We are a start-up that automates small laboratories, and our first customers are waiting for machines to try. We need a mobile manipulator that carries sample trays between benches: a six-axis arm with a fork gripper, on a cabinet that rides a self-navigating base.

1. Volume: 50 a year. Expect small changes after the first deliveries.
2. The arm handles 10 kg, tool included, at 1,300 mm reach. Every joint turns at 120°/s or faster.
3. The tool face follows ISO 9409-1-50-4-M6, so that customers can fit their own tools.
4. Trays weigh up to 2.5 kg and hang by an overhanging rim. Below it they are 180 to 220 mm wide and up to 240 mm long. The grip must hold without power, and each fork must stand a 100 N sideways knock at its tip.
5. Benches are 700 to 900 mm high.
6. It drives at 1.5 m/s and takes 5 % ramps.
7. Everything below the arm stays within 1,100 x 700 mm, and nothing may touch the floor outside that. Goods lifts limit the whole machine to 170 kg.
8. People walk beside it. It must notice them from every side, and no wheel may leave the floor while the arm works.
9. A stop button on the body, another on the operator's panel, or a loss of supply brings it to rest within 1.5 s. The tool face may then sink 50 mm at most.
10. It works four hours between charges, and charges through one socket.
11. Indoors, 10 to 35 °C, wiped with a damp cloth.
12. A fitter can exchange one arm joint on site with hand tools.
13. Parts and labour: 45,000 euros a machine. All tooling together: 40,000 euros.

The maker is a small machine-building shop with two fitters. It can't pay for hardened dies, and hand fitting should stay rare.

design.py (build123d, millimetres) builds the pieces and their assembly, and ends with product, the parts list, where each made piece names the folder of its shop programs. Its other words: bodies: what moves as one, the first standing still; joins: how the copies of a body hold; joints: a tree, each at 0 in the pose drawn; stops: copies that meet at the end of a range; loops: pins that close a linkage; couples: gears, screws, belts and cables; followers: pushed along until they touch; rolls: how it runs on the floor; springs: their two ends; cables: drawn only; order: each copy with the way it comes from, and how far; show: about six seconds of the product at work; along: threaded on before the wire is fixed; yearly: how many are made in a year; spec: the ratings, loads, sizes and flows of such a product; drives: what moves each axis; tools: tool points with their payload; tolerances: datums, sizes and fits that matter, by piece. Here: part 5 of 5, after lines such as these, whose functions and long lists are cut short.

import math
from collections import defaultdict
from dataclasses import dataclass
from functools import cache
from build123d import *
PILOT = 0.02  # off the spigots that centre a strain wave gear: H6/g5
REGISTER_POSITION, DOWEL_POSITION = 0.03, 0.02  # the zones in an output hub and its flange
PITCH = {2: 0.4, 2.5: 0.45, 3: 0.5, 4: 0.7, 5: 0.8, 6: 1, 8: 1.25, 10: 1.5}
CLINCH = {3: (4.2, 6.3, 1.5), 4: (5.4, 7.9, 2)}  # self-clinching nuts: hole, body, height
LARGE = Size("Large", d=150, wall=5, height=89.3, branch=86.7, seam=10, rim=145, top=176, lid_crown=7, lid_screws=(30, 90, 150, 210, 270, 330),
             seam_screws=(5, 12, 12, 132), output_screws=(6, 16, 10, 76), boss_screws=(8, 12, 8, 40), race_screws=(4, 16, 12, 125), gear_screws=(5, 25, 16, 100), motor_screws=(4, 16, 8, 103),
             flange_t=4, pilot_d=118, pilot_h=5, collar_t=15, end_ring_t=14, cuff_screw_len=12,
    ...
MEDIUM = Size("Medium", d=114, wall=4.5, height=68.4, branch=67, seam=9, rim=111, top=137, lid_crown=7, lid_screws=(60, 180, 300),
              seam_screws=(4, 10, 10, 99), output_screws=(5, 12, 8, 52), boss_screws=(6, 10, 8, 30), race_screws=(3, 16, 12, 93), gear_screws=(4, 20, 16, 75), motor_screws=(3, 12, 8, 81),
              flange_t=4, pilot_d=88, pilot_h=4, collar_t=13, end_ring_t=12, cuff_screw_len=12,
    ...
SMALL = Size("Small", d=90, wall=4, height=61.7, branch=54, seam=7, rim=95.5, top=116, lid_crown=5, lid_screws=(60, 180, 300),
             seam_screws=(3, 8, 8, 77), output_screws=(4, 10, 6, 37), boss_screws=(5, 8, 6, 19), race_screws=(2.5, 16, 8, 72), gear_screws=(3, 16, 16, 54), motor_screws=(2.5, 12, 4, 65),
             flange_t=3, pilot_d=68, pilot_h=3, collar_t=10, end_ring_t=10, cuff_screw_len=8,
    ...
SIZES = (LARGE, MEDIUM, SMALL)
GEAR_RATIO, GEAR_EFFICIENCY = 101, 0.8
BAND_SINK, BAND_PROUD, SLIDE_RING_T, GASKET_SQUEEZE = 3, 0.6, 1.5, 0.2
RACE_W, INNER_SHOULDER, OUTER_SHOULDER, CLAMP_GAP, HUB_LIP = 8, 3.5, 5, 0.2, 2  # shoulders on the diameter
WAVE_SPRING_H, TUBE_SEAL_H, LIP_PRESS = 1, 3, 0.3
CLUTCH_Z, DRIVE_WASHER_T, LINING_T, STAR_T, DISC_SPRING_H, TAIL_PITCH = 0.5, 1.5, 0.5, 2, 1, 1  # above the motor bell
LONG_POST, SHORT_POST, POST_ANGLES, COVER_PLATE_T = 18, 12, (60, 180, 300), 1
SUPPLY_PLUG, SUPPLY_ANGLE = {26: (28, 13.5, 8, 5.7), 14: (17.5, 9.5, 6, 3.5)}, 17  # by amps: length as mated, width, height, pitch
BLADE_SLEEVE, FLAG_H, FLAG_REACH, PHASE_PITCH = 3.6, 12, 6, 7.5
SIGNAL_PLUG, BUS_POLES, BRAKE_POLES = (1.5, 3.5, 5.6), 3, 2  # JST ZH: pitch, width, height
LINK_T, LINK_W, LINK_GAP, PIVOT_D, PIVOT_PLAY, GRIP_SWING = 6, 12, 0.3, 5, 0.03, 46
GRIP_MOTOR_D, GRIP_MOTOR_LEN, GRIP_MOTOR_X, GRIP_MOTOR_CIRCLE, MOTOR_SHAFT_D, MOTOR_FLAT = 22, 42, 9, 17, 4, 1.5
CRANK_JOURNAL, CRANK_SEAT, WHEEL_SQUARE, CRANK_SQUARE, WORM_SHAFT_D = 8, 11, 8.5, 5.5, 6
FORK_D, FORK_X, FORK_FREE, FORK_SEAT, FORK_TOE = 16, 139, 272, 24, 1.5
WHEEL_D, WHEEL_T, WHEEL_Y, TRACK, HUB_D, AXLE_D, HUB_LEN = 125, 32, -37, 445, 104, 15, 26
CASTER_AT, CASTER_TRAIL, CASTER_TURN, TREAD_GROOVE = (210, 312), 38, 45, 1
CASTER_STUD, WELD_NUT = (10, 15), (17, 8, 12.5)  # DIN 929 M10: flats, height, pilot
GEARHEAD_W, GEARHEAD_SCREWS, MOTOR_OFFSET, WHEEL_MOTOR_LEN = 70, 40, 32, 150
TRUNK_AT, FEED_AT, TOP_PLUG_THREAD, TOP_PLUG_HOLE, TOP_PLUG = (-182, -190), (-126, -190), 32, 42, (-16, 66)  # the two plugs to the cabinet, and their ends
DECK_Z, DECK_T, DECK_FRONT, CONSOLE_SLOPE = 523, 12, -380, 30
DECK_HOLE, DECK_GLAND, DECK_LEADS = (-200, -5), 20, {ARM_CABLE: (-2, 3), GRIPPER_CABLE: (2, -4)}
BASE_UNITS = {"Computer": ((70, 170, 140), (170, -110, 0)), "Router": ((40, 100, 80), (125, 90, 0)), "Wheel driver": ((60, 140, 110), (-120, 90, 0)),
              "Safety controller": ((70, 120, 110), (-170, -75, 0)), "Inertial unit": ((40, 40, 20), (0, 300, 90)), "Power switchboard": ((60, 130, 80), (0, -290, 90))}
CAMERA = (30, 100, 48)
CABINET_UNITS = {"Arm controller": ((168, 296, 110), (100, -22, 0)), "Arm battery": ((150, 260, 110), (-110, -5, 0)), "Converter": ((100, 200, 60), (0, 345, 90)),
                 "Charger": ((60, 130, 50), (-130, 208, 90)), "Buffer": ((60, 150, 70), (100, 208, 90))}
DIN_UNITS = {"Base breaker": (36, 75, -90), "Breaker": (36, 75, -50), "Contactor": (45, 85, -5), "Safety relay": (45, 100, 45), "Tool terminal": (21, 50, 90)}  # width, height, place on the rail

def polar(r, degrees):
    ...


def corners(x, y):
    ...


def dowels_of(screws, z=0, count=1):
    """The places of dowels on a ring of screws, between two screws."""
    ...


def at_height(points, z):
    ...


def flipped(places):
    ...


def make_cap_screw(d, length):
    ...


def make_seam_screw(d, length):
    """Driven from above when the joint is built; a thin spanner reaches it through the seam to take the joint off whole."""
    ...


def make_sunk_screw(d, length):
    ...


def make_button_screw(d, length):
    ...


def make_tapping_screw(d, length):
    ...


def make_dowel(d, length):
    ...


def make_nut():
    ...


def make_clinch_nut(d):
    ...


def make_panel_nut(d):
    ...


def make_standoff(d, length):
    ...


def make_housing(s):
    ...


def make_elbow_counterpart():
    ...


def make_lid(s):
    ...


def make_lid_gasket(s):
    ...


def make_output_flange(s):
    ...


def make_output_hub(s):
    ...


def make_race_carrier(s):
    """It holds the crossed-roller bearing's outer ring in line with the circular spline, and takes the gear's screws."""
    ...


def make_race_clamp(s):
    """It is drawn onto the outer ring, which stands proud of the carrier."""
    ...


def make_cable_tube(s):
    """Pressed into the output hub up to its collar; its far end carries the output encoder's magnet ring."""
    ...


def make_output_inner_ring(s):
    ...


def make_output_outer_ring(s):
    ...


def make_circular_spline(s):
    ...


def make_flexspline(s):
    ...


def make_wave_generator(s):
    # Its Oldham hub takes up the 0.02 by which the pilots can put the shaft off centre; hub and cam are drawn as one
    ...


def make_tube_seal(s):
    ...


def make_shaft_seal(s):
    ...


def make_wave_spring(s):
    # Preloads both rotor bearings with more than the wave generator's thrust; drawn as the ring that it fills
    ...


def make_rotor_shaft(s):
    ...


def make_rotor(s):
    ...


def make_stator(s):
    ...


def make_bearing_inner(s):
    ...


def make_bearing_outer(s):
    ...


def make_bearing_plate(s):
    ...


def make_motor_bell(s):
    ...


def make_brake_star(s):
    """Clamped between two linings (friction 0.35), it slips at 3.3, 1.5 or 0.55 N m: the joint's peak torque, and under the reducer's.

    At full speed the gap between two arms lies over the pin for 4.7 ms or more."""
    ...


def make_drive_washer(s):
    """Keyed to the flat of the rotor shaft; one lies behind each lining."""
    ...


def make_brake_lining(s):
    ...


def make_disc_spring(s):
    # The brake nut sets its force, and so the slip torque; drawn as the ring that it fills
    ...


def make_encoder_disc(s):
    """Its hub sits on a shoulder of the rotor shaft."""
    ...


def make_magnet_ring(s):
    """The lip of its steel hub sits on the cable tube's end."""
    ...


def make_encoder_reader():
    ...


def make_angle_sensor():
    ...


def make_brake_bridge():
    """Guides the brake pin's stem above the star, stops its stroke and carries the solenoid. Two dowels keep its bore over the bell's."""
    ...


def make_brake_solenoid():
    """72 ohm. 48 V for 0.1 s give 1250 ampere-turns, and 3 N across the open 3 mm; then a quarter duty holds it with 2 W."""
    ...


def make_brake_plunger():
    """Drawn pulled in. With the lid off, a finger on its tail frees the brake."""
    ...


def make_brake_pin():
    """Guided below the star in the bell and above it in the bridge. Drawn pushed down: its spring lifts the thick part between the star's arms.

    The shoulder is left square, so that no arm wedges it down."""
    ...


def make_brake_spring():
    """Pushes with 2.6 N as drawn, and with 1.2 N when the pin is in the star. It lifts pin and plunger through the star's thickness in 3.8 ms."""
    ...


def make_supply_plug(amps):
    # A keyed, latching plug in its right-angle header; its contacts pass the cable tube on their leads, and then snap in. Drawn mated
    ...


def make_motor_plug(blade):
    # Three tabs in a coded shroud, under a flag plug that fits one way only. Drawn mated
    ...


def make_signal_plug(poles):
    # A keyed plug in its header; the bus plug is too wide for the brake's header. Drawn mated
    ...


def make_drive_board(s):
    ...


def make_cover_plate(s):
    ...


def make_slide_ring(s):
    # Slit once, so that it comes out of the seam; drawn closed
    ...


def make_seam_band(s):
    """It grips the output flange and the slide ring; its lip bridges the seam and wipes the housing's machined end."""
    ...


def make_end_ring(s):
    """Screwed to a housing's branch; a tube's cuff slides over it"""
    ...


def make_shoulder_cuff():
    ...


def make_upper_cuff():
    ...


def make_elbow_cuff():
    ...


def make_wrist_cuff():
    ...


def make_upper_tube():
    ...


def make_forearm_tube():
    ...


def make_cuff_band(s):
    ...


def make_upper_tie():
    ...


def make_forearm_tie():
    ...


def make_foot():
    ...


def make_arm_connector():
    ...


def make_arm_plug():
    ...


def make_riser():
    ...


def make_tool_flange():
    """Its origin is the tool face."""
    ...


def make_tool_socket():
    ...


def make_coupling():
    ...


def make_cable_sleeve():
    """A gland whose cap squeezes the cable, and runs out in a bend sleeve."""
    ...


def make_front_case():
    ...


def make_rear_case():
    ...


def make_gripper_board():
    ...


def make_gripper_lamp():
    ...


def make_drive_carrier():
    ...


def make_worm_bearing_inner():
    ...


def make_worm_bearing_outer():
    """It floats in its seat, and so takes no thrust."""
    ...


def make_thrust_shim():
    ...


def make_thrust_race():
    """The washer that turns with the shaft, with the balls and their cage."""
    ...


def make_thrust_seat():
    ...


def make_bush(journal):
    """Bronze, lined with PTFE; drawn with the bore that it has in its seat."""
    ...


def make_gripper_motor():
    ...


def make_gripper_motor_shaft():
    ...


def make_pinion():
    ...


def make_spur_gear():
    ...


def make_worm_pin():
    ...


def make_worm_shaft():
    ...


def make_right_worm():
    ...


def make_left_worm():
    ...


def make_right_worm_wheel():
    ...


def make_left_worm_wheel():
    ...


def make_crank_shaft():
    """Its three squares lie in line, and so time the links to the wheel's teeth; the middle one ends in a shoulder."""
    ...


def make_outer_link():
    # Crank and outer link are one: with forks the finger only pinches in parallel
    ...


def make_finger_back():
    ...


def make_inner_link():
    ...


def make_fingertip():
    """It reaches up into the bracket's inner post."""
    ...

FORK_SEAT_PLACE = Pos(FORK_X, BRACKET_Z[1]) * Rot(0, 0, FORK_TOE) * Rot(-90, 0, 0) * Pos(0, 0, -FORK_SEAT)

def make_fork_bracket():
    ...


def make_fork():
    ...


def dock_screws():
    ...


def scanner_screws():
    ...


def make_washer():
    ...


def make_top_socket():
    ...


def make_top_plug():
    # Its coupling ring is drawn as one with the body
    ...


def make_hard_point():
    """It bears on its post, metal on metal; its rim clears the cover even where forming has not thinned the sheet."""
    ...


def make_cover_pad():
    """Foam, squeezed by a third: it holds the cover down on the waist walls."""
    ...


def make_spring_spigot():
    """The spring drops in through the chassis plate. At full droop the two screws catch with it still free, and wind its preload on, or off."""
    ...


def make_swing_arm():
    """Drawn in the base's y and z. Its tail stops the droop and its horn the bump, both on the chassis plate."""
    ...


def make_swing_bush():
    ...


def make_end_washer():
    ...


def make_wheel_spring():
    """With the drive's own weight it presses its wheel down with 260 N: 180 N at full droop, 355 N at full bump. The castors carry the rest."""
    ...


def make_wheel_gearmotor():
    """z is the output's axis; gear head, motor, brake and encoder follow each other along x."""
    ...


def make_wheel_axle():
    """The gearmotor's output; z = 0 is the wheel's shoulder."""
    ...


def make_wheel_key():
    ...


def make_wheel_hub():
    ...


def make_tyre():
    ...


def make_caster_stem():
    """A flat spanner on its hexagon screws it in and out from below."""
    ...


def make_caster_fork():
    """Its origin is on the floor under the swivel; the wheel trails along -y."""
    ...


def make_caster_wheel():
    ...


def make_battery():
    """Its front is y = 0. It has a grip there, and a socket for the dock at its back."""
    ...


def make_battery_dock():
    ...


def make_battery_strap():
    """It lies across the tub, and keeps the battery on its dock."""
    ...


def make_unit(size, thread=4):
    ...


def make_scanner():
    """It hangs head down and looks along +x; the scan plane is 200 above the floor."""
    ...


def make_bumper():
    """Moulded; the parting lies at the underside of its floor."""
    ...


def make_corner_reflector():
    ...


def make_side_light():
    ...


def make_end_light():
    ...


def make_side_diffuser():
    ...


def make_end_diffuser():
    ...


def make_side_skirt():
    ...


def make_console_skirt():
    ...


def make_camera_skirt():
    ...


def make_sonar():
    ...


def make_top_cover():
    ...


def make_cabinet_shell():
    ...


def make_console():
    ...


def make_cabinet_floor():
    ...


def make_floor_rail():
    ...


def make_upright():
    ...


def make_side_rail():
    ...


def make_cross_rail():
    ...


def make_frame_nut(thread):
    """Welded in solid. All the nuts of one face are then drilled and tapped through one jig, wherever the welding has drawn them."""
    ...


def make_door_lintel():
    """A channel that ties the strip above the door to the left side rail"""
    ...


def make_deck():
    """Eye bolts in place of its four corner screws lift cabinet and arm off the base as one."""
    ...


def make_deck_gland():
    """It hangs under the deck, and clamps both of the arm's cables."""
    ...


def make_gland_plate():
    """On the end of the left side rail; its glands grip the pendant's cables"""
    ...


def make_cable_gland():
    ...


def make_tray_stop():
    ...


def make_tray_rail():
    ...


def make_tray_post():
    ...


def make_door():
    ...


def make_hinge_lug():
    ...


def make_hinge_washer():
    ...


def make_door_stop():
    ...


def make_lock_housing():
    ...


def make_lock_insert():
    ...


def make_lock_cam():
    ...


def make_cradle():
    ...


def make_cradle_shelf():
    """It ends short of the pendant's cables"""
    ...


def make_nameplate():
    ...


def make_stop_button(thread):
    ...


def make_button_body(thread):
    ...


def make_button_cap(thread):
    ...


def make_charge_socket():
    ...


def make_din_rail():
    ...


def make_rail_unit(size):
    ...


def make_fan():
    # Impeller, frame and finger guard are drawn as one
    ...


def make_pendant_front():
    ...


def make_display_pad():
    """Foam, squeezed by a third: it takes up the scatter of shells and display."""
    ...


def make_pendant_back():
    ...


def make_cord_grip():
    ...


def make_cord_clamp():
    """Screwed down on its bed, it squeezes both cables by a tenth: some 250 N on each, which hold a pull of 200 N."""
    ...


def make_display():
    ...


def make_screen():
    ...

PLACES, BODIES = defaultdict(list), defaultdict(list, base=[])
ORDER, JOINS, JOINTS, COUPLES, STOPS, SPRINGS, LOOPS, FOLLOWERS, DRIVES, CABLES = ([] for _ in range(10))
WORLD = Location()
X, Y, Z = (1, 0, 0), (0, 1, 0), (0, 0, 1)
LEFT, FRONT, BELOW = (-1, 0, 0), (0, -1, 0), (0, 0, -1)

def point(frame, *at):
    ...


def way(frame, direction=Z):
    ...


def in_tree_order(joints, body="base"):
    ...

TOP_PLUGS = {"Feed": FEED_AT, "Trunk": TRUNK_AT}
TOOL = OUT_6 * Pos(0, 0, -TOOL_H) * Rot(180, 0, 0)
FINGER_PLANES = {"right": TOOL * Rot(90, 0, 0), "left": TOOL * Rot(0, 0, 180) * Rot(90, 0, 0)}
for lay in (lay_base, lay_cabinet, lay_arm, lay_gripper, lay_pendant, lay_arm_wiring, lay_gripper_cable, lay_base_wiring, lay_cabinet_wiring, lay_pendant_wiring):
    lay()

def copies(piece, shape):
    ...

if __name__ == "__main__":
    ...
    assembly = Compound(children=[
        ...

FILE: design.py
        *copies("Battery dock", make_battery_dock()),  # Battery dock
        *copies("Depth camera", make_unit(CAMERA, 3)),  # Depth camera
        *copies("Swing arm", make_swing_arm()),  # Swing arm
        *copies("Swing bush", make_swing_bush()),  # Swing bush

        *copies("Wheel gearmotor", make_wheel_gearmotor()),  # Wheel gearmotor
        *copies("Wheel axle", make_wheel_axle()),  # Wheel axle
        *copies("Cap screw M6x30", make_cap_screw(6, 30)),  # Cap screw M6x30
        *copies("Wheel key", make_wheel_key()),  # Wheel key
        *copies("Wheel hub", make_wheel_hub()),  # Wheel hub
        *copies("Tyre", make_tyre()),  # Tyre
        *copies("End washer", make_end_washer()),  # End washer
        *copies("Cap screw M6x16", make_cap_screw(6, 16)),  # Cap screw M6x16
        *copies("Cap screw M8x12", make_cap_screw(8, 12)),  # Cap screw M8x12
        *copies("Cap screw M6x12", make_cap_screw(6, 12)),  # Cap screw M6x12
        *copies("Wheel spring", make_wheel_spring()),  # Wheel spring
        *copies("Spring spigot", make_spring_spigot()),  # Spring spigot
        *copies("Cap screw M5x25", make_cap_screw(5, 25)),  # Cap screw M5x25
        *copies("Battery", make_battery()),  # Battery
        *copies("Battery strap", make_battery_strap()),  # Battery strap
        *copies("Clinch nut M4", make_clinch_nut(4)),  # Clinch nut M4
        *copies("Cap screw M4x10", make_cap_screw(4, 10)),  # Cap screw M4x10
        *copies("Feed socket", make_top_socket()),  # Feed socket
        *copies("Socket nut", make_panel_nut(TOP_PLUG_THREAD)),  # Socket nut
        *copies("Trunk socket", make_top_socket()),  # Trunk socket
        *copies("Computer", make_unit(BASE_UNITS["Computer"][0])),  # Computer
        *copies("Cap screw M4x6", make_cap_screw(4, 6)),  # Cap screw M4x6
        *copies("Router", make_unit(BASE_UNITS["Router"][0])),  # Router
        *copies("Wheel driver", make_unit(BASE_UNITS["Wheel driver"][0])),  # Wheel driver
        *copies("Safety controller", make_unit(BASE_UNITS["Safety controller"][0])),  # Safety controller
        *copies("Inertial unit", make_unit(BASE_UNITS["Inertial unit"][0])),  # Inertial unit
        *copies("Power switchboard", make_unit(BASE_UNITS["Power switchboard"][0])),  # Power switchboard
        *copies("Bumper", make_bumper()),  # Bumper
        *copies("Sunk screw M4x8", make_sunk_screw(4, 8)),  # Sunk screw M4x8
        *copies("Corner reflector", make_corner_reflector()),  # Corner reflector
        *copies("Scanner", make_scanner()),  # Scanner
        *copies("Cap screw M5x10", make_cap_screw(5, 10)),  # Cap screw M5x10
        *copies("End light", make_end_light()),  # End light
        *copies("Side light", make_side_light()),  # Side light
        *copies("Standoff M4x22", make_standoff(4, 22)),  # Standoff M4x22
        *copies("Console skirt", make_console_skirt()),  # Console skirt
        *copies("End diffuser", make_end_diffuser()),  # End diffuser
        *copies("Button screw M4x12", make_button_screw(4, 12)),  # Button screw M4x12
        *copies("Side skirt", make_side_skirt()),  # Side skirt
        *copies("Side diffuser", make_side_diffuser()),  # Side diffuser
        *copies("Camera skirt", make_camera_skirt()),  # Camera skirt
        *copies("Sonar", make_sonar()),  # Sonar
        *copies("Panel nut M16", make_panel_nut(16)),  # Panel nut M16
        *copies("Top cover", make_top_cover()),  # Top cover
        *copies("Cover pad", make_cover_pad()),  # Cover pad
        *copies("Hard point", make_hard_point()),  # Hard point
        *copies("Cabinet floor", make_cabinet_floor()),  # Cabinet floor
        *copies("Floor rail", make_floor_rail()),  # Floor rail
        *copies("Floor nut", make_frame_nut(10)),  # Floor nut
        *copies("Upright", make_upright()),  # Upright
        *copies("Side rail", make_side_rail()),  # Side rail
        *copies("Gland plate", make_gland_plate()),  # Gland plate
        *copies("Cross rail", make_cross_rail()),  # Cross rail
        *copies("Frame nut", make_frame_nut(8)),  # Frame nut
        *copies("Cabinet shell", make_cabinet_shell()),  # Cabinet shell
        *copies("Hinge lug", make_hinge_lug()),  # Hinge lug
        *copies("Door stop", make_door_stop()),  # Door stop
        *copies("Door lintel", make_door_lintel()),  # Door lintel
        *copies("Console", make_console()),  # Console
        *copies("Washer M10", make_washer()),  # Washer M10
        *copies("Cap screw M10x220", make_cap_screw(10, 220)),  # Cap screw M10x220
        *copies("Caster stem", make_caster_stem()),  # Caster stem
        *copies("Caster fork", make_caster_fork()),  # Caster fork
        *copies("Caster wheel", make_caster_wheel()),  # Caster wheel
        *copies("Feed plug", make_top_plug()),  # Feed plug
        *copies("Trunk plug", make_top_plug()),  # Trunk plug
        *copies("Hinge washer", make_hinge_washer()),  # Hinge washer
        *copies("Door", make_door()),  # Door
        *copies("Lock housing", make_lock_housing()),  # Lock housing
        *copies("Lock insert", make_lock_insert()),  # Lock insert
        *copies("Dowel 6x12", make_dowel(6, 12)),  # Dowel 6x12
        *copies("Lock cam", make_lock_cam()),  # Lock cam
        *copies("Button screw M4x6", make_button_screw(4, 6)),  # Button screw M4x6
        *copies("Cable gland", make_cable_gland()),  # Cable gland
        *copies("Gland nut", make_panel_nut(16)),  # Gland nut
        *copies("Console stop", make_stop_button(22)),  # Console stop
        *copies("Panel nut M22", make_panel_nut(22)),  # Panel nut M22
        *copies("Console button", make_button_body(22)),  # Console button
        *copies("Start cap", make_button_cap(22)),  # Start cap
        *copies("Console switch", make_button_body(22)),  # Console switch
        *copies("Switch cap", make_button_cap(22)),  # Switch cap
        *copies("Charge socket", make_charge_socket()),  # Charge socket
        *copies("Fan", make_fan()),  # Fan
        *copies("Button screw M4x35", make_button_screw(4, 35)),  # Button screw M4x35
        *copies("Nut", make_nut()),  # Nut
        *copies("Cradle", make_cradle()),  # Cradle
        *copies("Cradle shelf", make_cradle_shelf()),  # Cradle shelf
        *copies("Clinch nut M3", make_clinch_nut(3)),  # Clinch nut M3
        *copies("Nameplate", make_nameplate()),  # Nameplate
        *copies("Button screw M3x5", make_button_screw(3, 5)),  # Button screw M3x5
        *copies("Arm controller", make_unit(CABINET_UNITS["Arm controller"][0])),  # Arm controller
        *copies("Arm battery", make_unit(CABINET_UNITS["Arm battery"][0])),  # Arm battery
        *copies("Converter", make_unit(CABINET_UNITS["Converter"][0])),  # Converter
        *copies("Charger", make_unit(CABINET_UNITS["Charger"][0])),  # Charger
        *copies("Buffer", make_unit(CABINET_UNITS["Buffer"][0])),  # Buffer
        *copies("Din rail", make_din_rail()),  # Din rail
        *copies("Base breaker", make_rail_unit(DIN_UNITS["Base breaker"])),  # Base breaker
        *copies("Breaker", make_rail_unit(DIN_UNITS["Breaker"])),  # Breaker
        *copies("Contactor", make_rail_unit(DIN_UNITS["Contactor"])),  # Contactor
        *copies("Safety relay", make_rail_unit(DIN_UNITS["Safety relay"])),  # Safety relay
        *copies("Tool terminal", make_rail_unit(DIN_UNITS["Tool terminal"])),  # Tool terminal
        *copies("Deck", make_deck()),  # Deck
        *copies("Riser", make_riser()),  # Riser
        *copies("Cap screw M8x30", make_cap_screw(8, 30)),  # Cap screw M8x30
        *copies("Dowel 8x16", make_dowel(8, 16)),  # Dowel 8x16
        *copies("Button screw M5x8", make_button_screw(5, 8)),  # Button screw M5x8
        *copies("Deck gland", make_deck_gland()),  # Deck gland
        *copies("Tray stop", make_tray_stop()),  # Tray stop
        *copies("Cap screw M5x12", make_cap_screw(5, 12)),  # Cap screw M5x12
        *copies("Tray rail", make_tray_rail()),  # Tray rail
        *copies("Tray post", make_tray_post()),  # Tray post
        *copies("Cap screw M5x16", make_cap_screw(5, 16)),  # Cap screw M5x16
        *copies("Button screw M8x25", make_button_screw(8, 25)),  # Button screw M8x25
        *copies("Foot", make_foot()),  # Foot
        *copies("Cap screw M8x25", make_cap_screw(8, 25)),  # Cap screw M8x25
        *copies("Arm connector", make_arm_connector()),  # Arm connector
        *copies("Arm plug", make_arm_plug()),  # Arm plug
        *copies("Dowel 5x12", make_dowel(5, 12)),  # Dowel 5x12
        *copies("Large output flange", make_output_flange(LARGE)),  # Large output flange
        *copies("Seam screw M5x12", make_seam_screw(5, 12)),  # Seam screw M5x12
        *copies("Dowel 6x16", make_dowel(6, 16)),  # Dowel 6x16
        *copies("Large output hub", make_output_hub(LARGE)),  # Large output hub
        *copies("Large cable tube", make_cable_tube(LARGE)),  # Large cable tube
        *copies("Large output inner ring", make_output_inner_ring(LARGE)),  # Large output inner ring
        *copies("Large output outer ring", make_output_outer_ring(LARGE)),  # Large output outer ring
        *copies("Large race carrier", make_race_carrier(LARGE)),  # Large race carrier
        *copies("Large race clamp", make_race_clamp(LARGE)),  # Large race clamp
        *copies("Cap screw M4x16", make_cap_screw(4, 16)),  # Cap screw M4x16
        *copies("Dowel 4x24", make_dowel(4, 24)),  # Dowel 4x24
        *copies("Large flexspline", make_flexspline(LARGE)),  # Large flexspline
        *copies("Large circular spline", make_circular_spline(LARGE)),  # Large circular spline
        *copies("Large wave generator", make_wave_generator(LARGE)),  # Large wave generator
        *copies("Large tube seal", make_tube_seal(LARGE)),  # Large tube seal
        *copies("Large seam band", make_seam_band(LARGE)),  # Large seam band
        *copies("Large slide ring", make_slide_ring(LARGE)),  # Large slide ring
        *copies("Large housing", make_housing(LARGE)),  # Large housing
        *copies("Large bearing plate", make_bearing_plate(LARGE)),  # Large bearing plate
        *copies("Large shaft seal", make_shaft_seal(LARGE)),  # Large shaft seal
        *copies("Large wave spring", make_wave_spring(LARGE)),  # Large wave spring
        *copies("Large rotor shaft", make_rotor_shaft(LARGE)),  # Large rotor shaft
        *copies("Large rotor", make_rotor(LARGE)),  # Large rotor
        *copies("Large bearing inner", make_bearing_inner(LARGE)),  # Large bearing inner
        *copies("Large bearing outer", make_bearing_outer(LARGE)),  # Large bearing outer
        *copies("Large motor bell", make_motor_bell(LARGE)),  # Large motor bell
        *copies("Large stator", make_stator(LARGE)),  # Large stator
        *copies("Large drive washer", make_drive_washer(LARGE)),  # Large drive washer
        *copies("Large brake lining", make_brake_lining(LARGE)),  # Large brake lining
        *copies("Large brake star", make_brake_star(LARGE)),  # Large brake star
        *copies("Large disc spring", make_disc_spring(LARGE)),  # Large disc spring
        *copies("Large brake nut", make_panel_nut(LARGE.tail_d)),  # Large brake nut
        *copies("Large encoder disc", make_encoder_disc(LARGE)),  # Large encoder disc
        *copies("Large magnet ring", make_magnet_ring(LARGE)),  # Large magnet ring
        *copies("Dowel 2x6", make_dowel(2, 6)),  # Dowel 2x6
        *copies("Brake spring", make_brake_spring()),  # Brake spring
        *copies("Brake pin", make_brake_pin()),  # Brake pin
        *copies("Brake bridge", make_brake_bridge()),  # Brake bridge
        *copies("Brake solenoid", make_brake_solenoid()),  # Brake solenoid
        *copies("Brake plunger", make_brake_plunger()),  # Brake plunger
        *copies("Cap screw M3x16", make_cap_screw(3, 16)),  # Cap screw M3x16
        *copies("Standoff M3x18", make_standoff(3, 18)),  # Standoff M3x18
        *copies("Large drive board", make_drive_board(LARGE)),  # Large drive board
        *copies("Encoder reader", make_encoder_reader()),  # Encoder reader
        *copies("Angle sensor", make_angle_sensor()),  # Angle sensor
        *copies("Supply plug 26 A", make_supply_plug(26)),  # Supply plug 26 A
        *copies("Motor plug 6.3", make_motor_plug(6.3)),  # Motor plug 6.3
        *copies("Signal plug", make_signal_plug(BUS_POLES)),  # Signal plug
        *copies("Brake plug", make_signal_plug(BRAKE_POLES)),  # Brake plug
        *copies("Standoff M3x12", make_standoff(3, SHORT_POST)),  # Standoff M3x12
        *copies("Large cover plate", make_cover_plate(LARGE)),  # Large cover plate
        *copies("Large lid gasket", make_lid_gasket(LARGE)),  # Large lid gasket
        *copies("Large lid", make_lid(LARGE)),  # Large lid
        *copies("Large end ring", make_end_ring(LARGE)),  # Large end ring
        *copies("Upper tube", make_upper_tube()),  # Upper tube
        *copies("Shoulder cuff", make_shoulder_cuff()),  # Shoulder cuff
        *copies("Upper cuff", make_upper_cuff()),  # Upper cuff
        *copies("Sunk screw M5x12", make_sunk_screw(5, 12)),  # Sunk screw M5x12
        *copies("Large cuff band", make_cuff_band(LARGE)),  # Large cuff band
        *copies("Elbow counterpart", make_elbow_counterpart()),  # Elbow counterpart
        *copies("Dowel 4x10", make_dowel(4, 10)),  # Dowel 4x10
        *copies("Medium output flange", make_output_flange(MEDIUM)),  # Medium output flange
        *copies("Seam screw M4x10", make_seam_screw(4, 10)),  # Seam screw M4x10
        *copies("Medium output hub", make_output_hub(MEDIUM)),  # Medium output hub
        *copies("Medium cable tube", make_cable_tube(MEDIUM)),  # Medium cable tube
        *copies("Medium output inner ring", make_output_inner_ring(MEDIUM)),  # Medium output inner ring
        *copies("Medium output outer ring", make_output_outer_ring(MEDIUM)),  # Medium output outer ring
        *copies("Medium race carrier", make_race_carrier(MEDIUM)),  # Medium race carrier
        *copies("Medium race clamp", make_race_clamp(MEDIUM)),  # Medium race clamp
        *copies("Dowel 3x18", make_dowel(3, 18)),  # Dowel 3x18
        *copies("Medium flexspline", make_flexspline(MEDIUM)),  # Medium flexspline
        *copies("Cap screw M6x10", make_cap_screw(6, 10)),  # Cap screw M6x10
        *copies("Medium circular spline", make_circular_spline(MEDIUM)),  # Medium circular spline
        *copies("Medium wave generator", make_wave_generator(MEDIUM)),  # Medium wave generator
        *copies("Medium tube seal", make_tube_seal(MEDIUM)),  # Medium tube seal
        *copies("Medium seam band", make_seam_band(MEDIUM)),  # Medium seam band
        *copies("Medium slide ring", make_slide_ring(MEDIUM)),  # Medium slide ring
        *copies("Medium housing", make_housing(MEDIUM)),  # Medium housing
        *copies("Cap screw M4x20", make_cap_screw(4, 20)),  # Cap screw M4x20
        *copies("Medium bearing plate", make_bearing_plate(MEDIUM)),  # Medium bearing plate
        *copies("Medium shaft seal", make_shaft_seal(MEDIUM)),  # Medium shaft seal
        *copies("Medium wave spring", make_wave_spring(MEDIUM)),  # Medium wave spring
        *copies("Medium rotor shaft", make_rotor_shaft(MEDIUM)),  # Medium rotor shaft
        *copies("Medium rotor", make_rotor(MEDIUM)),  # Medium rotor
        *copies("Medium bearing inner", make_bearing_inner(MEDIUM)),  # Medium bearing inner
        *copies("Medium bearing outer", make_bearing_outer(MEDIUM)),  # Medium bearing outer
        *copies("Medium motor bell", make_motor_bell(MEDIUM)),  # Medium motor bell
        *copies("Medium stator", make_stator(MEDIUM)),  # Medium stator
        *copies("Cap screw M3x12", make_cap_screw(3, 12)),  # Cap screw M3x12
        *copies("Medium drive washer", make_drive_washer(MEDIUM)),  # Medium drive washer
        *copies("Medium brake lining", make_brake_lining(MEDIUM)),  # Medium brake lining
        *copies("Medium brake star", make_brake_star(MEDIUM)),  # Medium brake star
        *copies("Medium disc spring", make_disc_spring(MEDIUM)),  # Medium disc spring
        *copies("Medium brake nut", make_panel_nut(MEDIUM.tail_d)),  # Medium brake nut
        *copies("Medium encoder disc", make_encoder_disc(MEDIUM)),  # Medium encoder disc
        *copies("Medium magnet ring", make_magnet_ring(MEDIUM)),  # Medium magnet ring
        *copies("Medium drive board", make_drive_board(MEDIUM)),  # Medium drive board
        *copies("Medium end ring", make_end_ring(MEDIUM)),  # Medium end ring
        *copies("Medium cuff band", make_cuff_band(MEDIUM)),  # Medium cuff band
        *copies("Forearm tube", make_forearm_tube()),  # Forearm tube
        *copies("Elbow cuff", make_elbow_cuff()),  # Elbow cuff
        *copies("Wrist cuff", make_wrist_cuff()),  # Wrist cuff
        *copies("Tool flange", make_tool_flange()),  # Tool flange
        *copies("Tool socket", make_tool_socket()),  # Tool socket
        *copies("Dowel 3x8", make_dowel(3, 8)),  # Dowel 3x8
        *copies("Small output flange", make_output_flange(SMALL)),  # Small output flange
        *copies("Seam screw M3x8", make_seam_screw(3, 8)),  # Seam screw M3x8
        *copies("Small output hub", make_output_hub(SMALL)),  # Small output hub
        *copies("Small cable tube", make_cable_tube(SMALL)),  # Small cable tube
        *copies("Small output inner ring", make_output_inner_ring(SMALL)),  # Small output inner ring
        *copies("Small output outer ring", make_output_outer_ring(SMALL)),  # Small output outer ring
        *copies("Small race carrier", make_race_carrier(SMALL)),  # Small race carrier
        *copies("Small race clamp", make_race_clamp(SMALL)),  # Small race clamp
        *copies("Cap screw M2.5x16", make_cap_screw(2.5, 16)),  # Cap screw M2.5x16
        *copies("Dowel 2x12", make_dowel(2, 12)),  # Dowel 2x12
        *copies("Small flexspline", make_flexspline(SMALL)),  # Small flexspline
        *copies("Cap screw M5x8", make_cap_screw(5, 8)),  # Cap screw M5x8
        *copies("Small circular spline", make_circular_spline(SMALL)),  # Small circular spline
        *copies("Small wave generator", make_wave_generator(SMALL)),  # Small wave generator
        *copies("Small tube seal", make_tube_seal(SMALL)),  # Small tube seal
        *copies("Small seam band", make_seam_band(SMALL)),  # Small seam band
        *copies("Small slide ring", make_slide_ring(SMALL)),  # Small slide ring
        *copies("Small housing", make_housing(SMALL)),  # Small housing
        *copies("Small bearing plate", make_bearing_plate(SMALL)),  # Small bearing plate
        *copies("Small shaft seal", make_shaft_seal(SMALL)),  # Small shaft seal
        *copies("Small wave spring", make_wave_spring(SMALL)),  # Small wave spring
        *copies("Small rotor shaft", make_rotor_shaft(SMALL)),  # Small rotor shaft
        *copies("Small rotor", make_rotor(SMALL)),  # Small rotor
        *copies("Small bearing inner", make_bearing_inner(SMALL)),  # Small bearing inner
        *copies("Small bearing outer", make_bearing_outer(SMALL)),  # Small bearing outer
        *copies("Small motor bell", make_motor_bell(SMALL)),  # Small motor bell
        *copies("Small stator", make_stator(SMALL)),  # Small stator
        *copies("Cap screw M2.5x12", make_cap_screw(2.5, 12)),  # Cap screw M2.5x12
        *copies("Small drive washer", make_drive_washer(SMALL)),  # Small drive washer
        *copies("Small brake lining", make_brake_lining(SMALL)),  # Small brake lining
        *copies("Small brake star", make_brake_star(SMALL)),  # Small brake star
        *copies("Small disc spring", make_disc_spring(SMALL)),  # Small disc spring
        *copies("Small brake nut", make_panel_nut(SMALL.tail_d)),  # Small brake nut
        *copies("Small encoder disc", make_encoder_disc(SMALL)),  # Small encoder disc
        *copies("Small magnet ring", make_magnet_ring(SMALL)),  # Small magnet ring
        *copies("Small drive board", make_drive_board(SMALL)),  # Small drive board
        *copies("Supply plug 14 A", make_supply_plug(14)),  # Supply plug 14 A
        *copies("Motor plug 4.8", make_motor_plug(4.8)),  # Motor plug 4.8
        *copies("Small cover plate", make_cover_plate(SMALL)),  # Small cover plate
        *copies("Small lid gasket", make_lid_gasket(SMALL)),  # Small lid gasket
        *copies("Small lid", make_lid(SMALL)),  # Small lid
        *copies("Small end ring", make_end_ring(SMALL)),  # Small end ring
        *copies("Cap screw M3x8", make_cap_screw(3, 8)),  # Cap screw M3x8
        *copies("Sunk screw M3x8", make_sunk_screw(3, 8)),  # Sunk screw M3x8
        *copies("Small cuff band", make_cuff_band(SMALL)),  # Small cuff band
        *copies("Medium cover plate", make_cover_plate(MEDIUM)),  # Medium cover plate
        *copies("Medium lid gasket", make_lid_gasket(MEDIUM)),  # Medium lid gasket
        *copies("Medium lid", make_lid(MEDIUM)),  # Medium lid
        *copies("Upper tie", make_upper_tie()),  # Upper tie
        *copies("Forearm tie", make_forearm_tie()),  # Forearm tie
        *copies("Coupling", make_coupling()),  # Coupling
        *copies("Cable sleeve", make_cable_sleeve()),  # Cable sleeve
        *copies("Rear case", make_rear_case()),  # Rear case
        *copies("Crank bush", make_bush(CRANK_JOURNAL)),  # Crank bush
        *copies("Pivot bush", make_bush(PIVOT_D)),  # Pivot bush
        *copies("Gripper board", make_gripper_board()),  # Gripper board
        *copies("Cap screw M3x6", make_cap_screw(3, 6)),  # Cap screw M3x6
        *copies("Crank shaft", make_crank_shaft()),  # Crank shaft
        *copies("Right worm wheel", make_right_worm_wheel()),  # Right worm wheel
        *copies("Left worm wheel", make_left_worm_wheel()),  # Left worm wheel
        *copies("Drive carrier", make_drive_carrier()),  # Drive carrier
        *copies("Thrust seat", make_thrust_seat()),  # Thrust seat
        *copies("Thrust race", make_thrust_race()),  # Thrust race
        *copies("Thrust shim", make_thrust_shim()),  # Thrust shim
        *copies("Worm bearing inner", make_worm_bearing_inner()),  # Worm bearing inner
        *copies("Worm bearing outer", make_worm_bearing_outer()),  # Worm bearing outer
        *copies("Worm shaft", make_worm_shaft()),  # Worm shaft
        *copies("Gripper motor", make_gripper_motor()),  # Gripper motor
        *copies("Gripper motor shaft", make_gripper_motor_shaft()),  # Gripper motor shaft
        *copies("Pinion", make_pinion()),  # Pinion
        *copies("Spur gear", make_spur_gear()),  # Spur gear
        *copies("Right worm", make_right_worm()),  # Right worm
        *copies("Worm pin", make_worm_pin()),  # Worm pin
        *copies("Left worm", make_left_worm()),  # Left worm
        *copies("Front case", make_front_case()),  # Front case
        *copies("Gripper lamp", make_gripper_lamp()),  # Gripper lamp
        *copies("Sunk screw M3x20", make_sunk_screw(3, 20)),  # Sunk screw M3x20
        *copies("Fingertip", make_fingertip()),  # Fingertip
        *copies("Fork bracket", make_fork_bracket()),  # Fork bracket
        *copies("Sunk screw M4x12", make_sunk_screw(4, 12)),  # Sunk screw M4x12
        *copies("Fork", make_fork()),  # Fork
        *copies("Cap screw M6x20", make_cap_screw(6, 20)),  # Cap screw M6x20
        *copies("Outer link", make_outer_link()),  # Outer link
        *copies("Inner link", make_inner_link()),  # Inner link
        *copies("Dowel 5x40", make_dowel(5, 40)),  # Dowel 5x40
        *copies("Finger back", make_finger_back()),  # Finger back
        *copies("Cap screw M4x50", make_cap_screw(4, 50)),  # Cap screw M4x50
        *copies("Pendant front", make_pendant_front()),  # Pendant front
        *copies("Pendant stop", make_stop_button(16)),  # Pendant stop
        *copies("Pendant button", make_button_body(16)),  # Pendant button
        *copies("Power cap", make_button_cap(16)),  # Power cap
        *copies("Display", make_display()),  # Display
        *copies("Screen", make_screen()),  # Screen
        *copies("Pendant back", make_pendant_back()),  # Pendant back
        *copies("Display pad", make_display_pad()),  # Display pad
        *copies("Cord grip", make_cord_grip()),  # Cord grip
        *copies("Cord clamp", make_cord_clamp()),  # Cord clamp
        *copies("Tapping screw", make_tapping_screw(2.9, 13)),  # Tapping screw
    ])

# ================================================================ product
ALUMINIUM, STRONG_ALUMINIUM, CASTING, SHEET_ALUMINIUM, STEEL, SHEET_STEEL = "aluminium 6061-T6", "aluminium 7075-T6", "aluminium A356", "aluminium 5052-H32", "mild steel S235", "steel DC01"
GREY, BLUE, WHITE, SHELL, BLACK, FRAME = "#5f6364 paint", "#7fb0dc paint", "#e9ebee paint", "#eceef0 plastic", "#17171b anodised aluminium", "#2b2d30 paint"


def made(material, finish, *names, **more):
    return {name: {"folder": name.lower().replace(" ", "_"), "material": material, "finish": finish, **more} for name in names}


def bought(what, finish, material=None, **grams):
    """Pieces of one bought unit, with the grams of each."""
    return {name.replace("_", " "): {"bought": what, "finish": finish, "grams": g, **({"material": material} if material else {})} for name, g in grams.items()}


def threads(places, d, depth, pitch=None, male=False):
    return [{"male": male, "d": d, "pitch": pitch or PITCH[d], "from": point(place), "to": point(place, 0, 0, -depth)} for place in places]


def seam_screw(s):
    return "Seam screw M{}x{}".format(*s.seam_screws)


def module_pieces(s, gear_grams, gear_torques, race_grams, race_kn, motor_grams, newtons, preload):
    n = s.name
    own = lambda *names: [f"{n} {name}" for name in names]
    share = lambda total, **parts: {f"{n}_{name}": round(total * part, 1) for name, part in parts.items()}
    reducer = "strain wave reducer, cup-type component set size {}, {:g} x {:g}, {}:1, high-torque type, {} N m average, {} N m peak, with Oldham hub and lip seal".format(s.gear, s.gear_d, s.gear_len, GEAR_RATIO, *gear_torques)
    return {**made(CASTING, GREY, *own("housing")), **made("PA12", BLUE, *own("lid")), **made("rubber NBR", "black rubber", *own("lid gasket")),
            **made(ALUMINIUM, "aluminium", *own("output flange", "race carrier", "bearing plate", "motor bell", "end ring")),
            **made("steel C45", "steel", *own("rotor shaft", "cable tube", "output hub", "race clamp")),
            **made("stainless spring steel 301", "stainless steel", *own("brake star", "drive washer")),
            **made(SHEET_ALUMINIUM, "aluminium", *own("cover plate")), **made("FR4", "green plastic", *own("drive board")),
            **bought(reducer, "steel", "steel", **share(gear_grams, circular_spline=0.48, flexspline=0.12, wave_generator=0.4)),
            **bought(f"sealed slim crossed-roller bearing {s.race_bore} x {s.race_d} x {RACE_W}, {race_kn} kN static", "steel", "steel", **share(race_grams, output_inner_ring=0.5, output_outer_ring=0.5)),
            **bought(reducer, "black rubber", "rubber NBR", **share(1, tube_seal=1)),
            **bought("radial shaft seal {} x {} x {}".format(s.journal, *s.shaft_seal), "black rubber", "rubber NBR", **share(s.journal / 12, shaft_seal=1)),
            **bought(f"wave spring for a {s.bearing_d} bearing seat, {preload} N at {WAVE_SPRING_H} high", "steel", "spring steel", **share(s.bearing_d / 40, wave_spring=1)),
            **bought(f"frameless servo motor {s.stator_d} x {s.stator_len}, 48 V, {s.torque} N m rated, {s.amps} A peak", "copper", "steel", **share(motor_grams, stator=0.72, rotor=0.28)),
            **{name: {"bought": f"BEARING {s.bearing}"} for name in own("bearing inner", "bearing outer")},
            **bought(f"disc spring {s.spring_d} for a {s.tail_d} shaft, {newtons} N at {DISC_SPRING_H} high", "steel", "spring steel", **share(newtons / 150, disc_spring=1)),
            **bought(f"thin hexagon nut M{s.tail_d} x {TAIL_PITCH}", "zinc steel", "steel", **share(s.tail_d / 5, brake_nut=1)),
            **bought(f"dry friction washer {s.lining_d} x {s.tail_d} x {LINING_T}", "#5a4632 plastic", "phenolic laminate", **share(s.lining_d / 60, brake_lining=1)),
            **bought(f"optical encoder disc {s.disc_d} on hub", "aluminium", **share(s.disc_d / 7, encoder_disc=1)),
            **bought(f"magnet ring for absolute encoder, on a steel hub for a {s.tube_d} tube", "dark grey plastic", "steel", **share(4, magnet_ring=1)),
            seam_screw(s): {"bought": f"hexagon head screw with cross recess {seam_screw(s).split()[-1]}, class 10.9", "finish": "zinc steel", "material": "steel", "grams": round(s.seam_screws[0] ** 3 / 42, 1)},
            **bought(f"PTFE slide ring {s.d - BAND_SINK}", "white plastic", "PTFE", **share(s.d / 25, slide_ring=1)),
            **bought(f"flat rubber seal band {s.d - BAND_SINK}", "black rubber", "rubber NBR", **share(s.d / 20, seam_band=1)),
            **bought(f"flat rubber seal band {s.d - 1}", "black rubber", "rubber NBR", **share(s.d / 20, cuff_band=1))}


STANDARDS = {"Cap screw": "ISO4762", "Sunk screw": "ISO10642", "Button screw": "ISO7380", "Dowel": "ISO2338"}
PIECES = {
    **module_pieces(LARGE, gear_grams=890, gear_torques=(281, 433), race_grams=160, race_kn=19.3, motor_grams=1400, newtons=305, preload=250),
    **module_pieces(MEDIUM, gear_grams=420, gear_torques=(140, 204), race_grams=110, race_kn=13.6, motor_grams=450, newtons=170, preload=150),
    **module_pieces(SMALL, gear_grams=150, gear_torques=(51, 70), race_grams=80, race_kn=9.8, motor_grams=150, newtons=80, preload=70),
    **made(CASTING, GREY, "Elbow counterpart"),
    **made(ALUMINIUM, "aluminium", "Foot", "Riser", "Tool flange", "Upper tube", "Forearm tube", "Shoulder cuff", "Upper cuff", "Elbow cuff", "Wrist cuff",
           "Drive carrier", "Swing arm", "Hard point", "Tray rail", "Tray post"),
    **made("spring steel", "steel", "Brake spring", "Wheel spring"),
    **made(ALUMINIUM, BLACK, "Coupling", "Front case", "Rear case", "Inner link", "Finger back", "Wheel hub"), **made(STRONG_ALUMINIUM, BLACK, "Outer link", "Fingertip"),
    **made(STRONG_ALUMINIUM, "#6c6e6d anodised aluminium", "Fork bracket"), **made(ALUMINIUM, "#3c3e3f anodised aluminium", "Fork"), **made(ALUMINIUM, "#a9adab anodised aluminium", "Deck"),
    **made("steel C45", "steel", "Pinion", "Spur gear", "Crank shaft"), **made("alloy steel 42CrMo4", "steel", "Worm shaft"),
    **made("case-hardening steel 16MnCr5", "steel", "Right worm", "Left worm"), **made("bronze CuSn12Ni2", "bronze", "Right worm wheel", "Left worm wheel"),
    **made("FR4", "green plastic", "Gripper board"),
    **made(STEEL, FRAME, "Chassis plate", "Battery tub", "Waist wall", "Post", "Hanger", "Swing axle", "Spring spigot", "Battery strap", "Plug shelf"),
    **made("ABS", SHELL, "Top cover", "Side skirt", "Console skirt", "Camera skirt"), **made("ABS", "black plastic", "Bumper"),
    **made("acrylic", "#ffeeaa plastic", "Side diffuser", "End diffuser"),
    **made(STEEL, WHITE, "Floor rail", "Upright", "Side rail", "Cross rail", "Frame nut", "Floor nut", "Hinge lug", "Gland plate"),
    **made(SHEET_STEEL, WHITE, "Cabinet floor", "Cabinet shell", "Console", "Door", "Door stop", "Door lintel", "Cradle", "Cradle shelf"),
    **made(SHEET_ALUMINIUM, "aluminium", "Nameplate", "Tray stop", "Cord clamp"), **made("PETG", "#cfd3d6 plastic", "Pendant front"), **made("PETG", "#a9c4da plastic", "Pendant back"),
    **made("alloy steel 42CrMo4", "steel", "Brake pin"), **made(ALUMINIUM, "aluminium", "Brake bridge"),
    **bought("open-frame push solenoid 20 x 16 x 13, 12 V 2 W, 3 mm stroke, for 48 V pulses", "zinc steel", "steel", Brake_solenoid=22, Brake_plunger=3),
    **{f"Supply plug {amps} A": {"bought": f"keyed latching board connector, right angle, 2 poles at {size[3]}, {amps} A", "finish": "black plastic", "grams": amps / 5} for amps, size in SUPPLY_PLUG.items()},
    **{f"Motor plug {blade}": {"bought": f"keyed board connector with flag plug, 3 tabs {blade} x 0.8 at {PHASE_PITCH}, {amps} A", "finish": "white plastic", "grams": round(blade)} for blade, amps in ((6.3, 25), (4.8, 16))},
    **bought(f"connector JST ZH, {BUS_POLES} poles, 1 A", "white plastic", Signal_plug=0.3), **bought(f"connector JST ZH, {BRAKE_POLES} poles, 1 A", "white plastic", Brake_plug=0.2),

    **bought("keyed round panel socket M32, 2 poles, 100 A, touch-proof", "black plastic", Feed_socket=70), **bought("keyed round plug with coupling ring, 2 poles, 100 A", "black plastic", Feed_plug=90),
    **bought("keyed round panel socket M32, 2 poles of 16 A and 18 for signals", "grey plastic", Trunk_socket=50), **bought("keyed round plug with coupling ring, 2 poles of 16 A and 18 for signals", "grey plastic", Trunk_plug=70),
    **bought("lock nut M32 x 1.5", "nickel", "brass", Socket_nut=8), **bought("keyed blind-mate connector, 2 poles, 100 A, floating contacts", "black plastic", Battery_dock=150),
    **bought("reflective optical encoder reader 3.3 V", "black plastic", Encoder_reader=0.2), **bought("magnetic absolute angle sensor 3.3 V", "black plastic", Angle_sensor=0.1),
    **bought("round connector M16, 48 V 25 A and bus", "grey plastic", Arm_connector=90), **bought("bend relief boot of the arm cable's plug", "#dcdcd4 plastic", "TPE", Arm_plug=30),
    **bought("M8 socket, 8 pins, 24 V 0.6 A", "nickel", Tool_socket=6),  # unused by this gripper: only its bus pair and 0 V are wired
    **bought("cable tie 4.8 x 430", "#d5d8da plastic", "PA6", Upper_tie=2), **bought("cable tie 4.8 x 300", "#d5d8da plastic", "PA6", Forearm_tie=2),
    **bought("brushless planetary gear motor 22 mm, 24 V 25 W, 0.8 N m, with encoder", "steel", Gripper_motor=105, Gripper_motor_shaft=1.9),
    **bought("shielded ball bearing 686, 6 x 13 x 5", "steel", "steel", Worm_bearing_inner=0.8, Worm_bearing_outer=2),
    **bought("thrust ball bearing F6-12M, 6 x 12 x 4.5, 2.2 kN static", "steel", "steel", Thrust_seat=0.8, Thrust_race=1.4),
    **bought("shim washer 6 x 8 x 0.5", "steel", "steel", Thrust_shim=0.1), **bought("spring pin ISO 8752 2x8", "blackened steel", "spring steel", Worm_pin=0.1),
    **bought("PTFE-lined wrapped bush 8 x 10 x 8", "bronze", "bronze", Crank_bush=1.7), **bought("PTFE-lined wrapped bush 5 x 7 x 8", "bronze", "bronze", Pivot_bush=1.1),
    **bought("blue panel indicator M6 x 0.5, 24 V", "#2a3cff plastic", Gripper_lamp=1), **bought("cable gland M8 x 1 for 3 to 5, with bend sleeve", "black plastic", "PA6", Cable_sleeve=2),
    **bought("brushless bevel gear motor 24 V 200 W, 14:1, with encoder and brake", "dark grey paint", Wheel_gearmotor=3300, Wheel_axle=280),
    **bought("parallel key DIN 6885 A 5x5x20", "steel", "steel", Wheel_key=4), **bought("polyurethane tyre 125 x 32, primed for bonding", "#1546b4 plastic", "TPU", Tyre=150),
    **bought("sintered bronze bush 20 x 24 x 20", "bronze", "sintered bronze", Swing_bush=20), **bought("shaft end washer 6.6 x 28 x 3", "zinc steel", "steel", End_washer=14),
    **bought("swivel castor 125 with M10 threaded stem, 100 kg", "#6c717d plastic", Caster_stem=150, Caster_fork=450, Caster_wheel=450),
    **bought("lithium battery 24 V 40 Ah with protection circuit, thermistor and fuse", "black plastic", Battery=10000),
    **bought("safety laser scanner 270 degrees, 24 V", "black plastic", Scanner=1200), **bought("amber reflector dome 84", "#ff9a2e plastic", "acrylic", Corner_reflector=25),
    **bought("LED strip in diffuser 620, 24 V 6 W", "#ffeeaa plastic", Side_light=110), **bought("LED strip in diffuser 310, 24 V 3 W", "#ffeeaa plastic", End_light=55),
    **bought("ultrasonic sensor M16, 24 V", "black plastic", Sonar=25), **bought("depth camera 5 V", "black plastic", Depth_camera=120),
    **bought("fanless computer 24 V 30 W", "dark grey paint", Computer=1400), **bought("wireless router 24 V", "grey plastic", Router=250),
    **bought("dual servo driver 24 V, 2 x 30 A, with safe torque off and brake outputs", "aluminium", Wheel_driver=800), **bought("safety controller 24 V", "yellow plastic", Safety_controller=500),
    **bought("inertial measuring unit 5 V", "orange plastic", Inertial_unit=40), **bought("power switchboard 24 V 80 A with main contactor and electronic fuses that reset", "grey plastic", Power_switchboard=700),
    **bought("robot controller 48 V DC with separate logic and motor inlets, 30 A fuse, safety board and braking resistor", "aluminium", Arm_controller=4300),
    **bought("capacitor buffer module 48 V 25 A, 1 kJ, with decoupled inlet and supply-lost contact", "aluminium", Buffer=900), **bought("rail terminal block, 4 poles", "grey plastic", Tool_terminal=30),
    **bought("lithium battery 24 V 30 Ah with protection circuit, thermistor and fuse", "black plastic", Arm_battery=6500), **bought("DC converter 24 V to 48 V, 25 A, with remote on", "aluminium", Converter=1500),
    **bought("keyed panel inlet 22 mm, 2 poles, 32 V DC 30 A", "grey plastic", Charge_socket=30),
    **bought("two-channel DC charger for 24 V lithium packs, 2 x 12 A, separate outputs that block reverse current", "aluminium", Charger=450),
    **bought("mounting rail EN 60715 35 x 7.5", "zinc steel", "steel", Din_rail=55), **bought("circuit breaker 63 A DC", "white plastic", Breaker=220), **bought("circuit breaker 80 A DC", "white plastic", Base_breaker=240),
    **bought("safety contactor 48 V 65 A DC, two contacts in series, 24 V coil, mirror contact", "grey plastic", Contactor=400),
    **bought("two-channel safety relay 24 V with timer, six instant contacts and two that open 1.2 s later", "yellow plastic", Safety_relay=350),
    **bought("fan 92 x 25, 24 V 2 W, with finger guard", "black plastic", Fan=90), **bought("cable grommet 22", "grey rubber", "rubber", Grommet=3),
    **bought("one-sided cable grommet 20", "grey rubber", "rubber", Scanner_grommet=0.8), **bought("one-sided cable grommet 10", "grey rubber", "rubber", Light_grommet=0.4),
    **bought("quarter-turn cam lock M16", "#3d5a80 paint", "zinc", Lock_housing=20, Lock_insert=10), **bought("cam for quarter-turn lock", "zinc steel", "steel", Lock_cam=10),
    **bought("emergency stop button 22 mm, two break contacts", "#d8443c plastic", Console_stop=50), **bought("emergency stop button 16 mm, two break contacts", "#c8442c plastic", Pendant_stop=30),
    **bought("lit push button 22 mm, 24 V", "black plastic", Console_button=25), **bought("lit push button 22 mm, 24 V", "#35e08c plastic", Start_cap=3),
    **bought("latching metal switch 22 mm, two poles, 24 V", "black plastic", Console_switch=30), **bought("latching metal switch 22 mm, two poles, 24 V", "stainless steel", Switch_cap=8),
    **bought("lit push button 16 mm, 24 V", "#b8c8c0 plastic", Pendant_button=12), **bought("lit push button 16 mm, 24 V", "#b4ffd8 plastic", Power_cap=2),
    **bought("12-inch touch display 12 V 8 W", "#1e78be plastic", Display=640), **bought("12-inch touch display 12 V 8 W", "#d2faff plastic", Screen=110),
    **bought("panel nut M16 x 1", "nickel", "brass", Panel_nut_M16=3), **bought("panel nut M22 x 1", "nickel", "brass", Panel_nut_M22=5),
    **{name: {"bought": f"hexagon spacer {name.split()[1]}, male and female", "finish": "nickel", "material": "brass", "grams": int(name[-2:]) / 5} for name in PLACES if name.startswith("Standoff")},
    **{name: {"bought": name.replace(kind, standard)} for name in PLACES for kind, standard in STANDARDS.items() if name.startswith(kind)},
    **bought("nylon washer 6.4 x 12 x 1.5", "white plastic", "PA6", Hinge_washer=0.1), **bought("foam washer 23 x 42 x 3", "black rubber", "foam", Cover_pad=0.5),
    **bought("self-adhesive foam pad 10 x 3", "black rubber", "foam", Display_pad=0.1),
    **bought("cable gland M16 x 1.5 for 5 to 10", "black plastic", "PA6", Cable_gland=7), **bought("lock nut M16 x 1.5", "nickel", "brass", Gland_nut=3),
    **bought("cord grip grommet 12.7 for a 10 cable", "black rubber", "rubber", Cord_grip=0.5), **bought("split cable gland M20 x 1.5 with an insert for 8 and 5", "black plastic", "PA6", Deck_gland=12),
    **bought("hexagon weld nut DIN 929 M10", FRAME, "steel", Weld_nut=10),
    **{f"Clinch nut M{d}": {"bought": f"CLINCH M{d}"} for d in CLINCH},
    "Nut": {"bought": "ISO4032 M4"}, "Washer M10": {"bought": "ISO7089 M10"}, "Tapping screw": {"bought": "TAPPING 2.9x13"},
}
THREADS = {
    **{seam_screw(s): threads([WORLD], *s.seam_screws[:2], male=True) for s in SIZES},
    **{f"Standoff M{d}x{length}": threads([WORLD], d, 6, male=True) + threads([Pos(0, 0, length)], d, 8) for d, length in ((3, LONG_POST), (3, SHORT_POST), (4, 22))},
    **{name: threads([WORLD], d, 12, 1, True) for d, names in ((22, ("Console stop", "Console button", "Console switch", "Charge socket")), (16, ("Pendant stop", "Pendant button", "Sonar"))) for name in names},
    **{f"{s.name} brake nut": threads([Pos(0, 0, 3)], s.tail_d, 3, TAIL_PITCH) for s in SIZES},
    **{f"Panel nut M{d}": threads([Pos(0, 0, 3)], d, 3, 1) for d in (16, 22)},
    "Cable gland": threads([WORLD], 16, 8, 1.5, True), "Gland nut": threads([Pos(0, 0, 3)], 16, 3, 1.5),
    "Lock housing": threads([WORLD], 16, 10, 1, True), "Lock insert": threads([Pos(0, 0, -4)], 4, 8),
    "Arm connector": threads([WORLD], 16, 10, 1.5, True), "Tool socket": threads([WORLD], 8, 9, 1, True), "Gripper lamp": threads([WORLD], 6, 11, 0.5, True),
    "Gripper motor": threads(at_height([polar(GRIP_MOTOR_CIRCLE / 2, a) for a in (90, 210, 330)], 0), 3, 6),
    "Wheel gearmotor": threads([turn * Pos(*p, GEARHEAD_W / 2) for turn in (WORLD, Rot(180, 0, 0)) for p in corners(GEARHEAD_SCREWS / 2, GEARHEAD_SCREWS / 2)], 6, 14),
    "Wheel axle": threads([Pos(0, 0, HUB_LEN - 0.5)], 6, 15), "Scanner": threads(scanner_screws(), 5, 10), "Battery dock": threads(dock_screws(), 4, 10),
    "Caster stem": threads(flipped([WORLD]), *CASTER_STUD, male=True), "Weld nut": threads([Pos(0, 0, WELD_NUT[1])], CASTER_STUD[0], WELD_NUT[1] + 1.1),
    "Cable sleeve": threads([WORLD], 8, 7, 1, True), "Deck gland": threads(flipped([WORLD]), DECK_GLAND, DECK_T, 1.5, True), "Socket nut": threads([Pos(0, 0, 3)], TOP_PLUG_THREAD, 3, 1.5),
    **{f"{use} socket": threads([WORLD], TOP_PLUG_THREAD, -TOP_PLUG[0], 1.5, True) + threads(flipped([Pos(0, 0, 16)]), 34, 16, 1.5, True) for use in TOP_PLUGS},
    **{f"{use} plug": threads(flipped([Pos(0, 0, 20)]), 34, 12, 1.5) for use in TOP_PLUGS},
}
CASTERS = range(1, 5)


def output_tolerances(s, register, side):
    """Hub and flange meet at a register and two dowels, so the dowel holes are reamed true to the register. side: the way that they run from the seat."""
    seat, skin = [register / 2 - 2, 0, 0], [register / 2, 0, s.race_z / 2]
    holes = [{"at": point(place), "position": DOWEL_POSITION} for place in dowels_of(s.output_screws, 2 * side, 2)]
    return {"general": "ISO 2768-mK", "datums": [seat, skin], "features": [{"at": skin, "position": REGISTER_POSITION}, *holes]}


product = {
    "name": "Mobile manipulator",
    "yearly": 50,
    "pieces": {name: {**PIECES[name], **({"threads": THREADS[name]} if name in THREADS else {})} for name in PLACES},
    "bodies": dict(BODIES),
    "joins": JOINS,  # pressed dowels are m6 in reamed holes; every screw in metal is set with medium thread locker
    "joints": in_tree_order(JOINTS),  # the ranges are the bare arm's: the controller keeps it off the deck, and within the slack of the outside cable
    "couples": COUPLES,
    "loops": LOOPS,
    "followers": FOLLOWERS,
    "stops": STOPS,
    "springs": SPRINGS,
    "drives": DRIVES,
    # The 10 kg are the arm's rating at its flange, tool included; the forks hold about 3 kg. The base has no outriggers, so the controller's safety board limits the arm in two channels:
    # 150 N m sideways, which is 10 kg out to 0.8 m (the far castors lift at 169 N m, or 183 with the load; it tips at 259), and 60 N m about the upright axis (the braked tyres hold 70).
    "tools": [{"on": "Tool flange-1", "at": point(TOOL), "payload_kg": 10}],
    "rolls": {"along": [0, -1, 0], "wheels": [["right wheel", "Tyre-1"], ["left wheel", "Tyre-2"]]},
    # Power runs out on a red lead and back on a black one; every other cable carries its own return.
    # All that passes between base and cabinet goes through two keyed plugs behind the door: the feed plug (the 80 A loop) and the trunk plug (safety, network, charging, on and off).
    # 24 V, 80 A: base battery > dock > base breaker behind the door > power switchboard (main contactor, electronic fuses) > wheel driver, computer, safety controller, light band.
    #   Wheel driver, 2 x 30 A > each wheel's motor, brake and encoder (orange hybrid cables). Computer > router, inertial unit, camera, sonars (grey).
    #   Safety controller > both scanners, the wheel driver's safe torque off, and the cabinet's safety relay (yellow).
    # 24 V, 63 A: arm battery > breaker > converter, which also switches the fan.
    # On and off: one pole of the console's metal switch closes the main contactor, from a terminal ahead of it; the other starts the converter (white).
    # Charging, 2 x 12 A: socket in the right wall > charger > one output to each battery (blue). Neither pack can feed the other, or the socket.
    # 48 V, 3 A, on through every stop: converter > buffer > the arm controller's logic inlet > its safety board, the safety relay and the pendant.
    # 48 V, 25 A: converter > buffer > contactor (its coil on the safety relay's delayed contacts) > the controller's motor inlet and 30 A fuse > arm cable > foot > six drive boards in a row
    #   (PTFE leads, 2 mm2 up to the elbow, then 1.3; the white one is the screened RS-485 pair). The controller keeps all joints together within the converter's 1200 W, and the wrist within 14 A.
    #   Each board drives its motor with up to 24, 16 or 6 A a phase (yellow, green, blue; 0.17, 0.116 and 0.116 N m/A, 42 V at full speed) and its brake solenoid
    #   (thin red and black), and carries the readers of both encoders.
    # 24 V, 2 A: arm controller > two instant contacts of the safety relay > tool terminal, where 0 V and RS-485 join it > black cable outside the arm > gripper board > gearmotor (blue)
    #   and lamp (white). On the gripper board 120 ohm across the pair end the bus. The tool socket hangs on the last drive board's spare plug.
    # 12 V, 1 A: arm controller > pendant (two black cables, one with the pendant's stop circuit).
    # Either stop button opens the safety relay in two channels (stop category 1). At once the gripper loses its supply, and arm and wheels brake under power: the arm in 1 s at most, within
    #   the base's limits. The pins rise into stars that stand still, and the controller lowers each joint onto its pin; after 1.2 s the contactor drops. The green button resets it.
    #   If the supply fails, the buffer's contact (white) starts the same stop, and its 1 kJ carry it: the stop takes about 0.5 kJ.
    "cables": CABLES,
    "order": ORDER,
    "tolerances": {f"{s.name} output {piece}": output_tolerances(s, s.race_bore - play, side) for s in SIZES for piece, play, side in (("flange", 0, -1), ("hub", PILOT, 1))},
    "spec": {"grams": 140000, "volts": 24, "mates": [["Tool flange-1", "PCD 50"]],  # base 65, arm 28.9, gripper and pendant 3, cabinet an estimated 43 kg
             "loads": [{"on": "Tool flange-1", "newtons": 100, "way": list(BELOW), "at": point(TOOL)},
                       {"on": "Fork-1", "newtons": 100, "way": way(TOOL, X), "at": point(FINGER_PLANES["right"] * FORK_SEAT_PLACE, 0, 0, FORK_FREE)}]},
    "show": [
        {"move": {f"caster {k}": 180 - CASTER_TURN for k in CASTERS}, "seconds": 0.4},
        {"move": {"roll": 400, **{f"caster wheel {k}": -367 for k in CASTERS}}, "seconds": 1.2},
        {"move": {"shoulder": 50, "elbow": -60, "wrist 1": -7.5}, "seconds": 1},
        {"move": {"base turn": -25, "shoulder": 95, "elbow": -80, "wrist 1": 17.5, "wrist 2": 180, "wrist 3": -25}, "seconds": 1.4},
        {"move": {"shoulder": 98, "elbow": -70, "wrist 1": 30.5}, "seconds": 0.6},
        {"move": {"grip": 800}, "seconds": 0.6},
        {"move": {"base turn": 42, "shoulder": 43, "elbow": -46, "wrist 1": -0.5, "wrist 3": 42}, "seconds": 1.4},
        {"move": {"shoulder": 41, "elbow": -19, "wrist 1": 24.5}, "seconds": 0.7},
        {"move": {"grip": 0}, "seconds": 0.6},
    ],
}
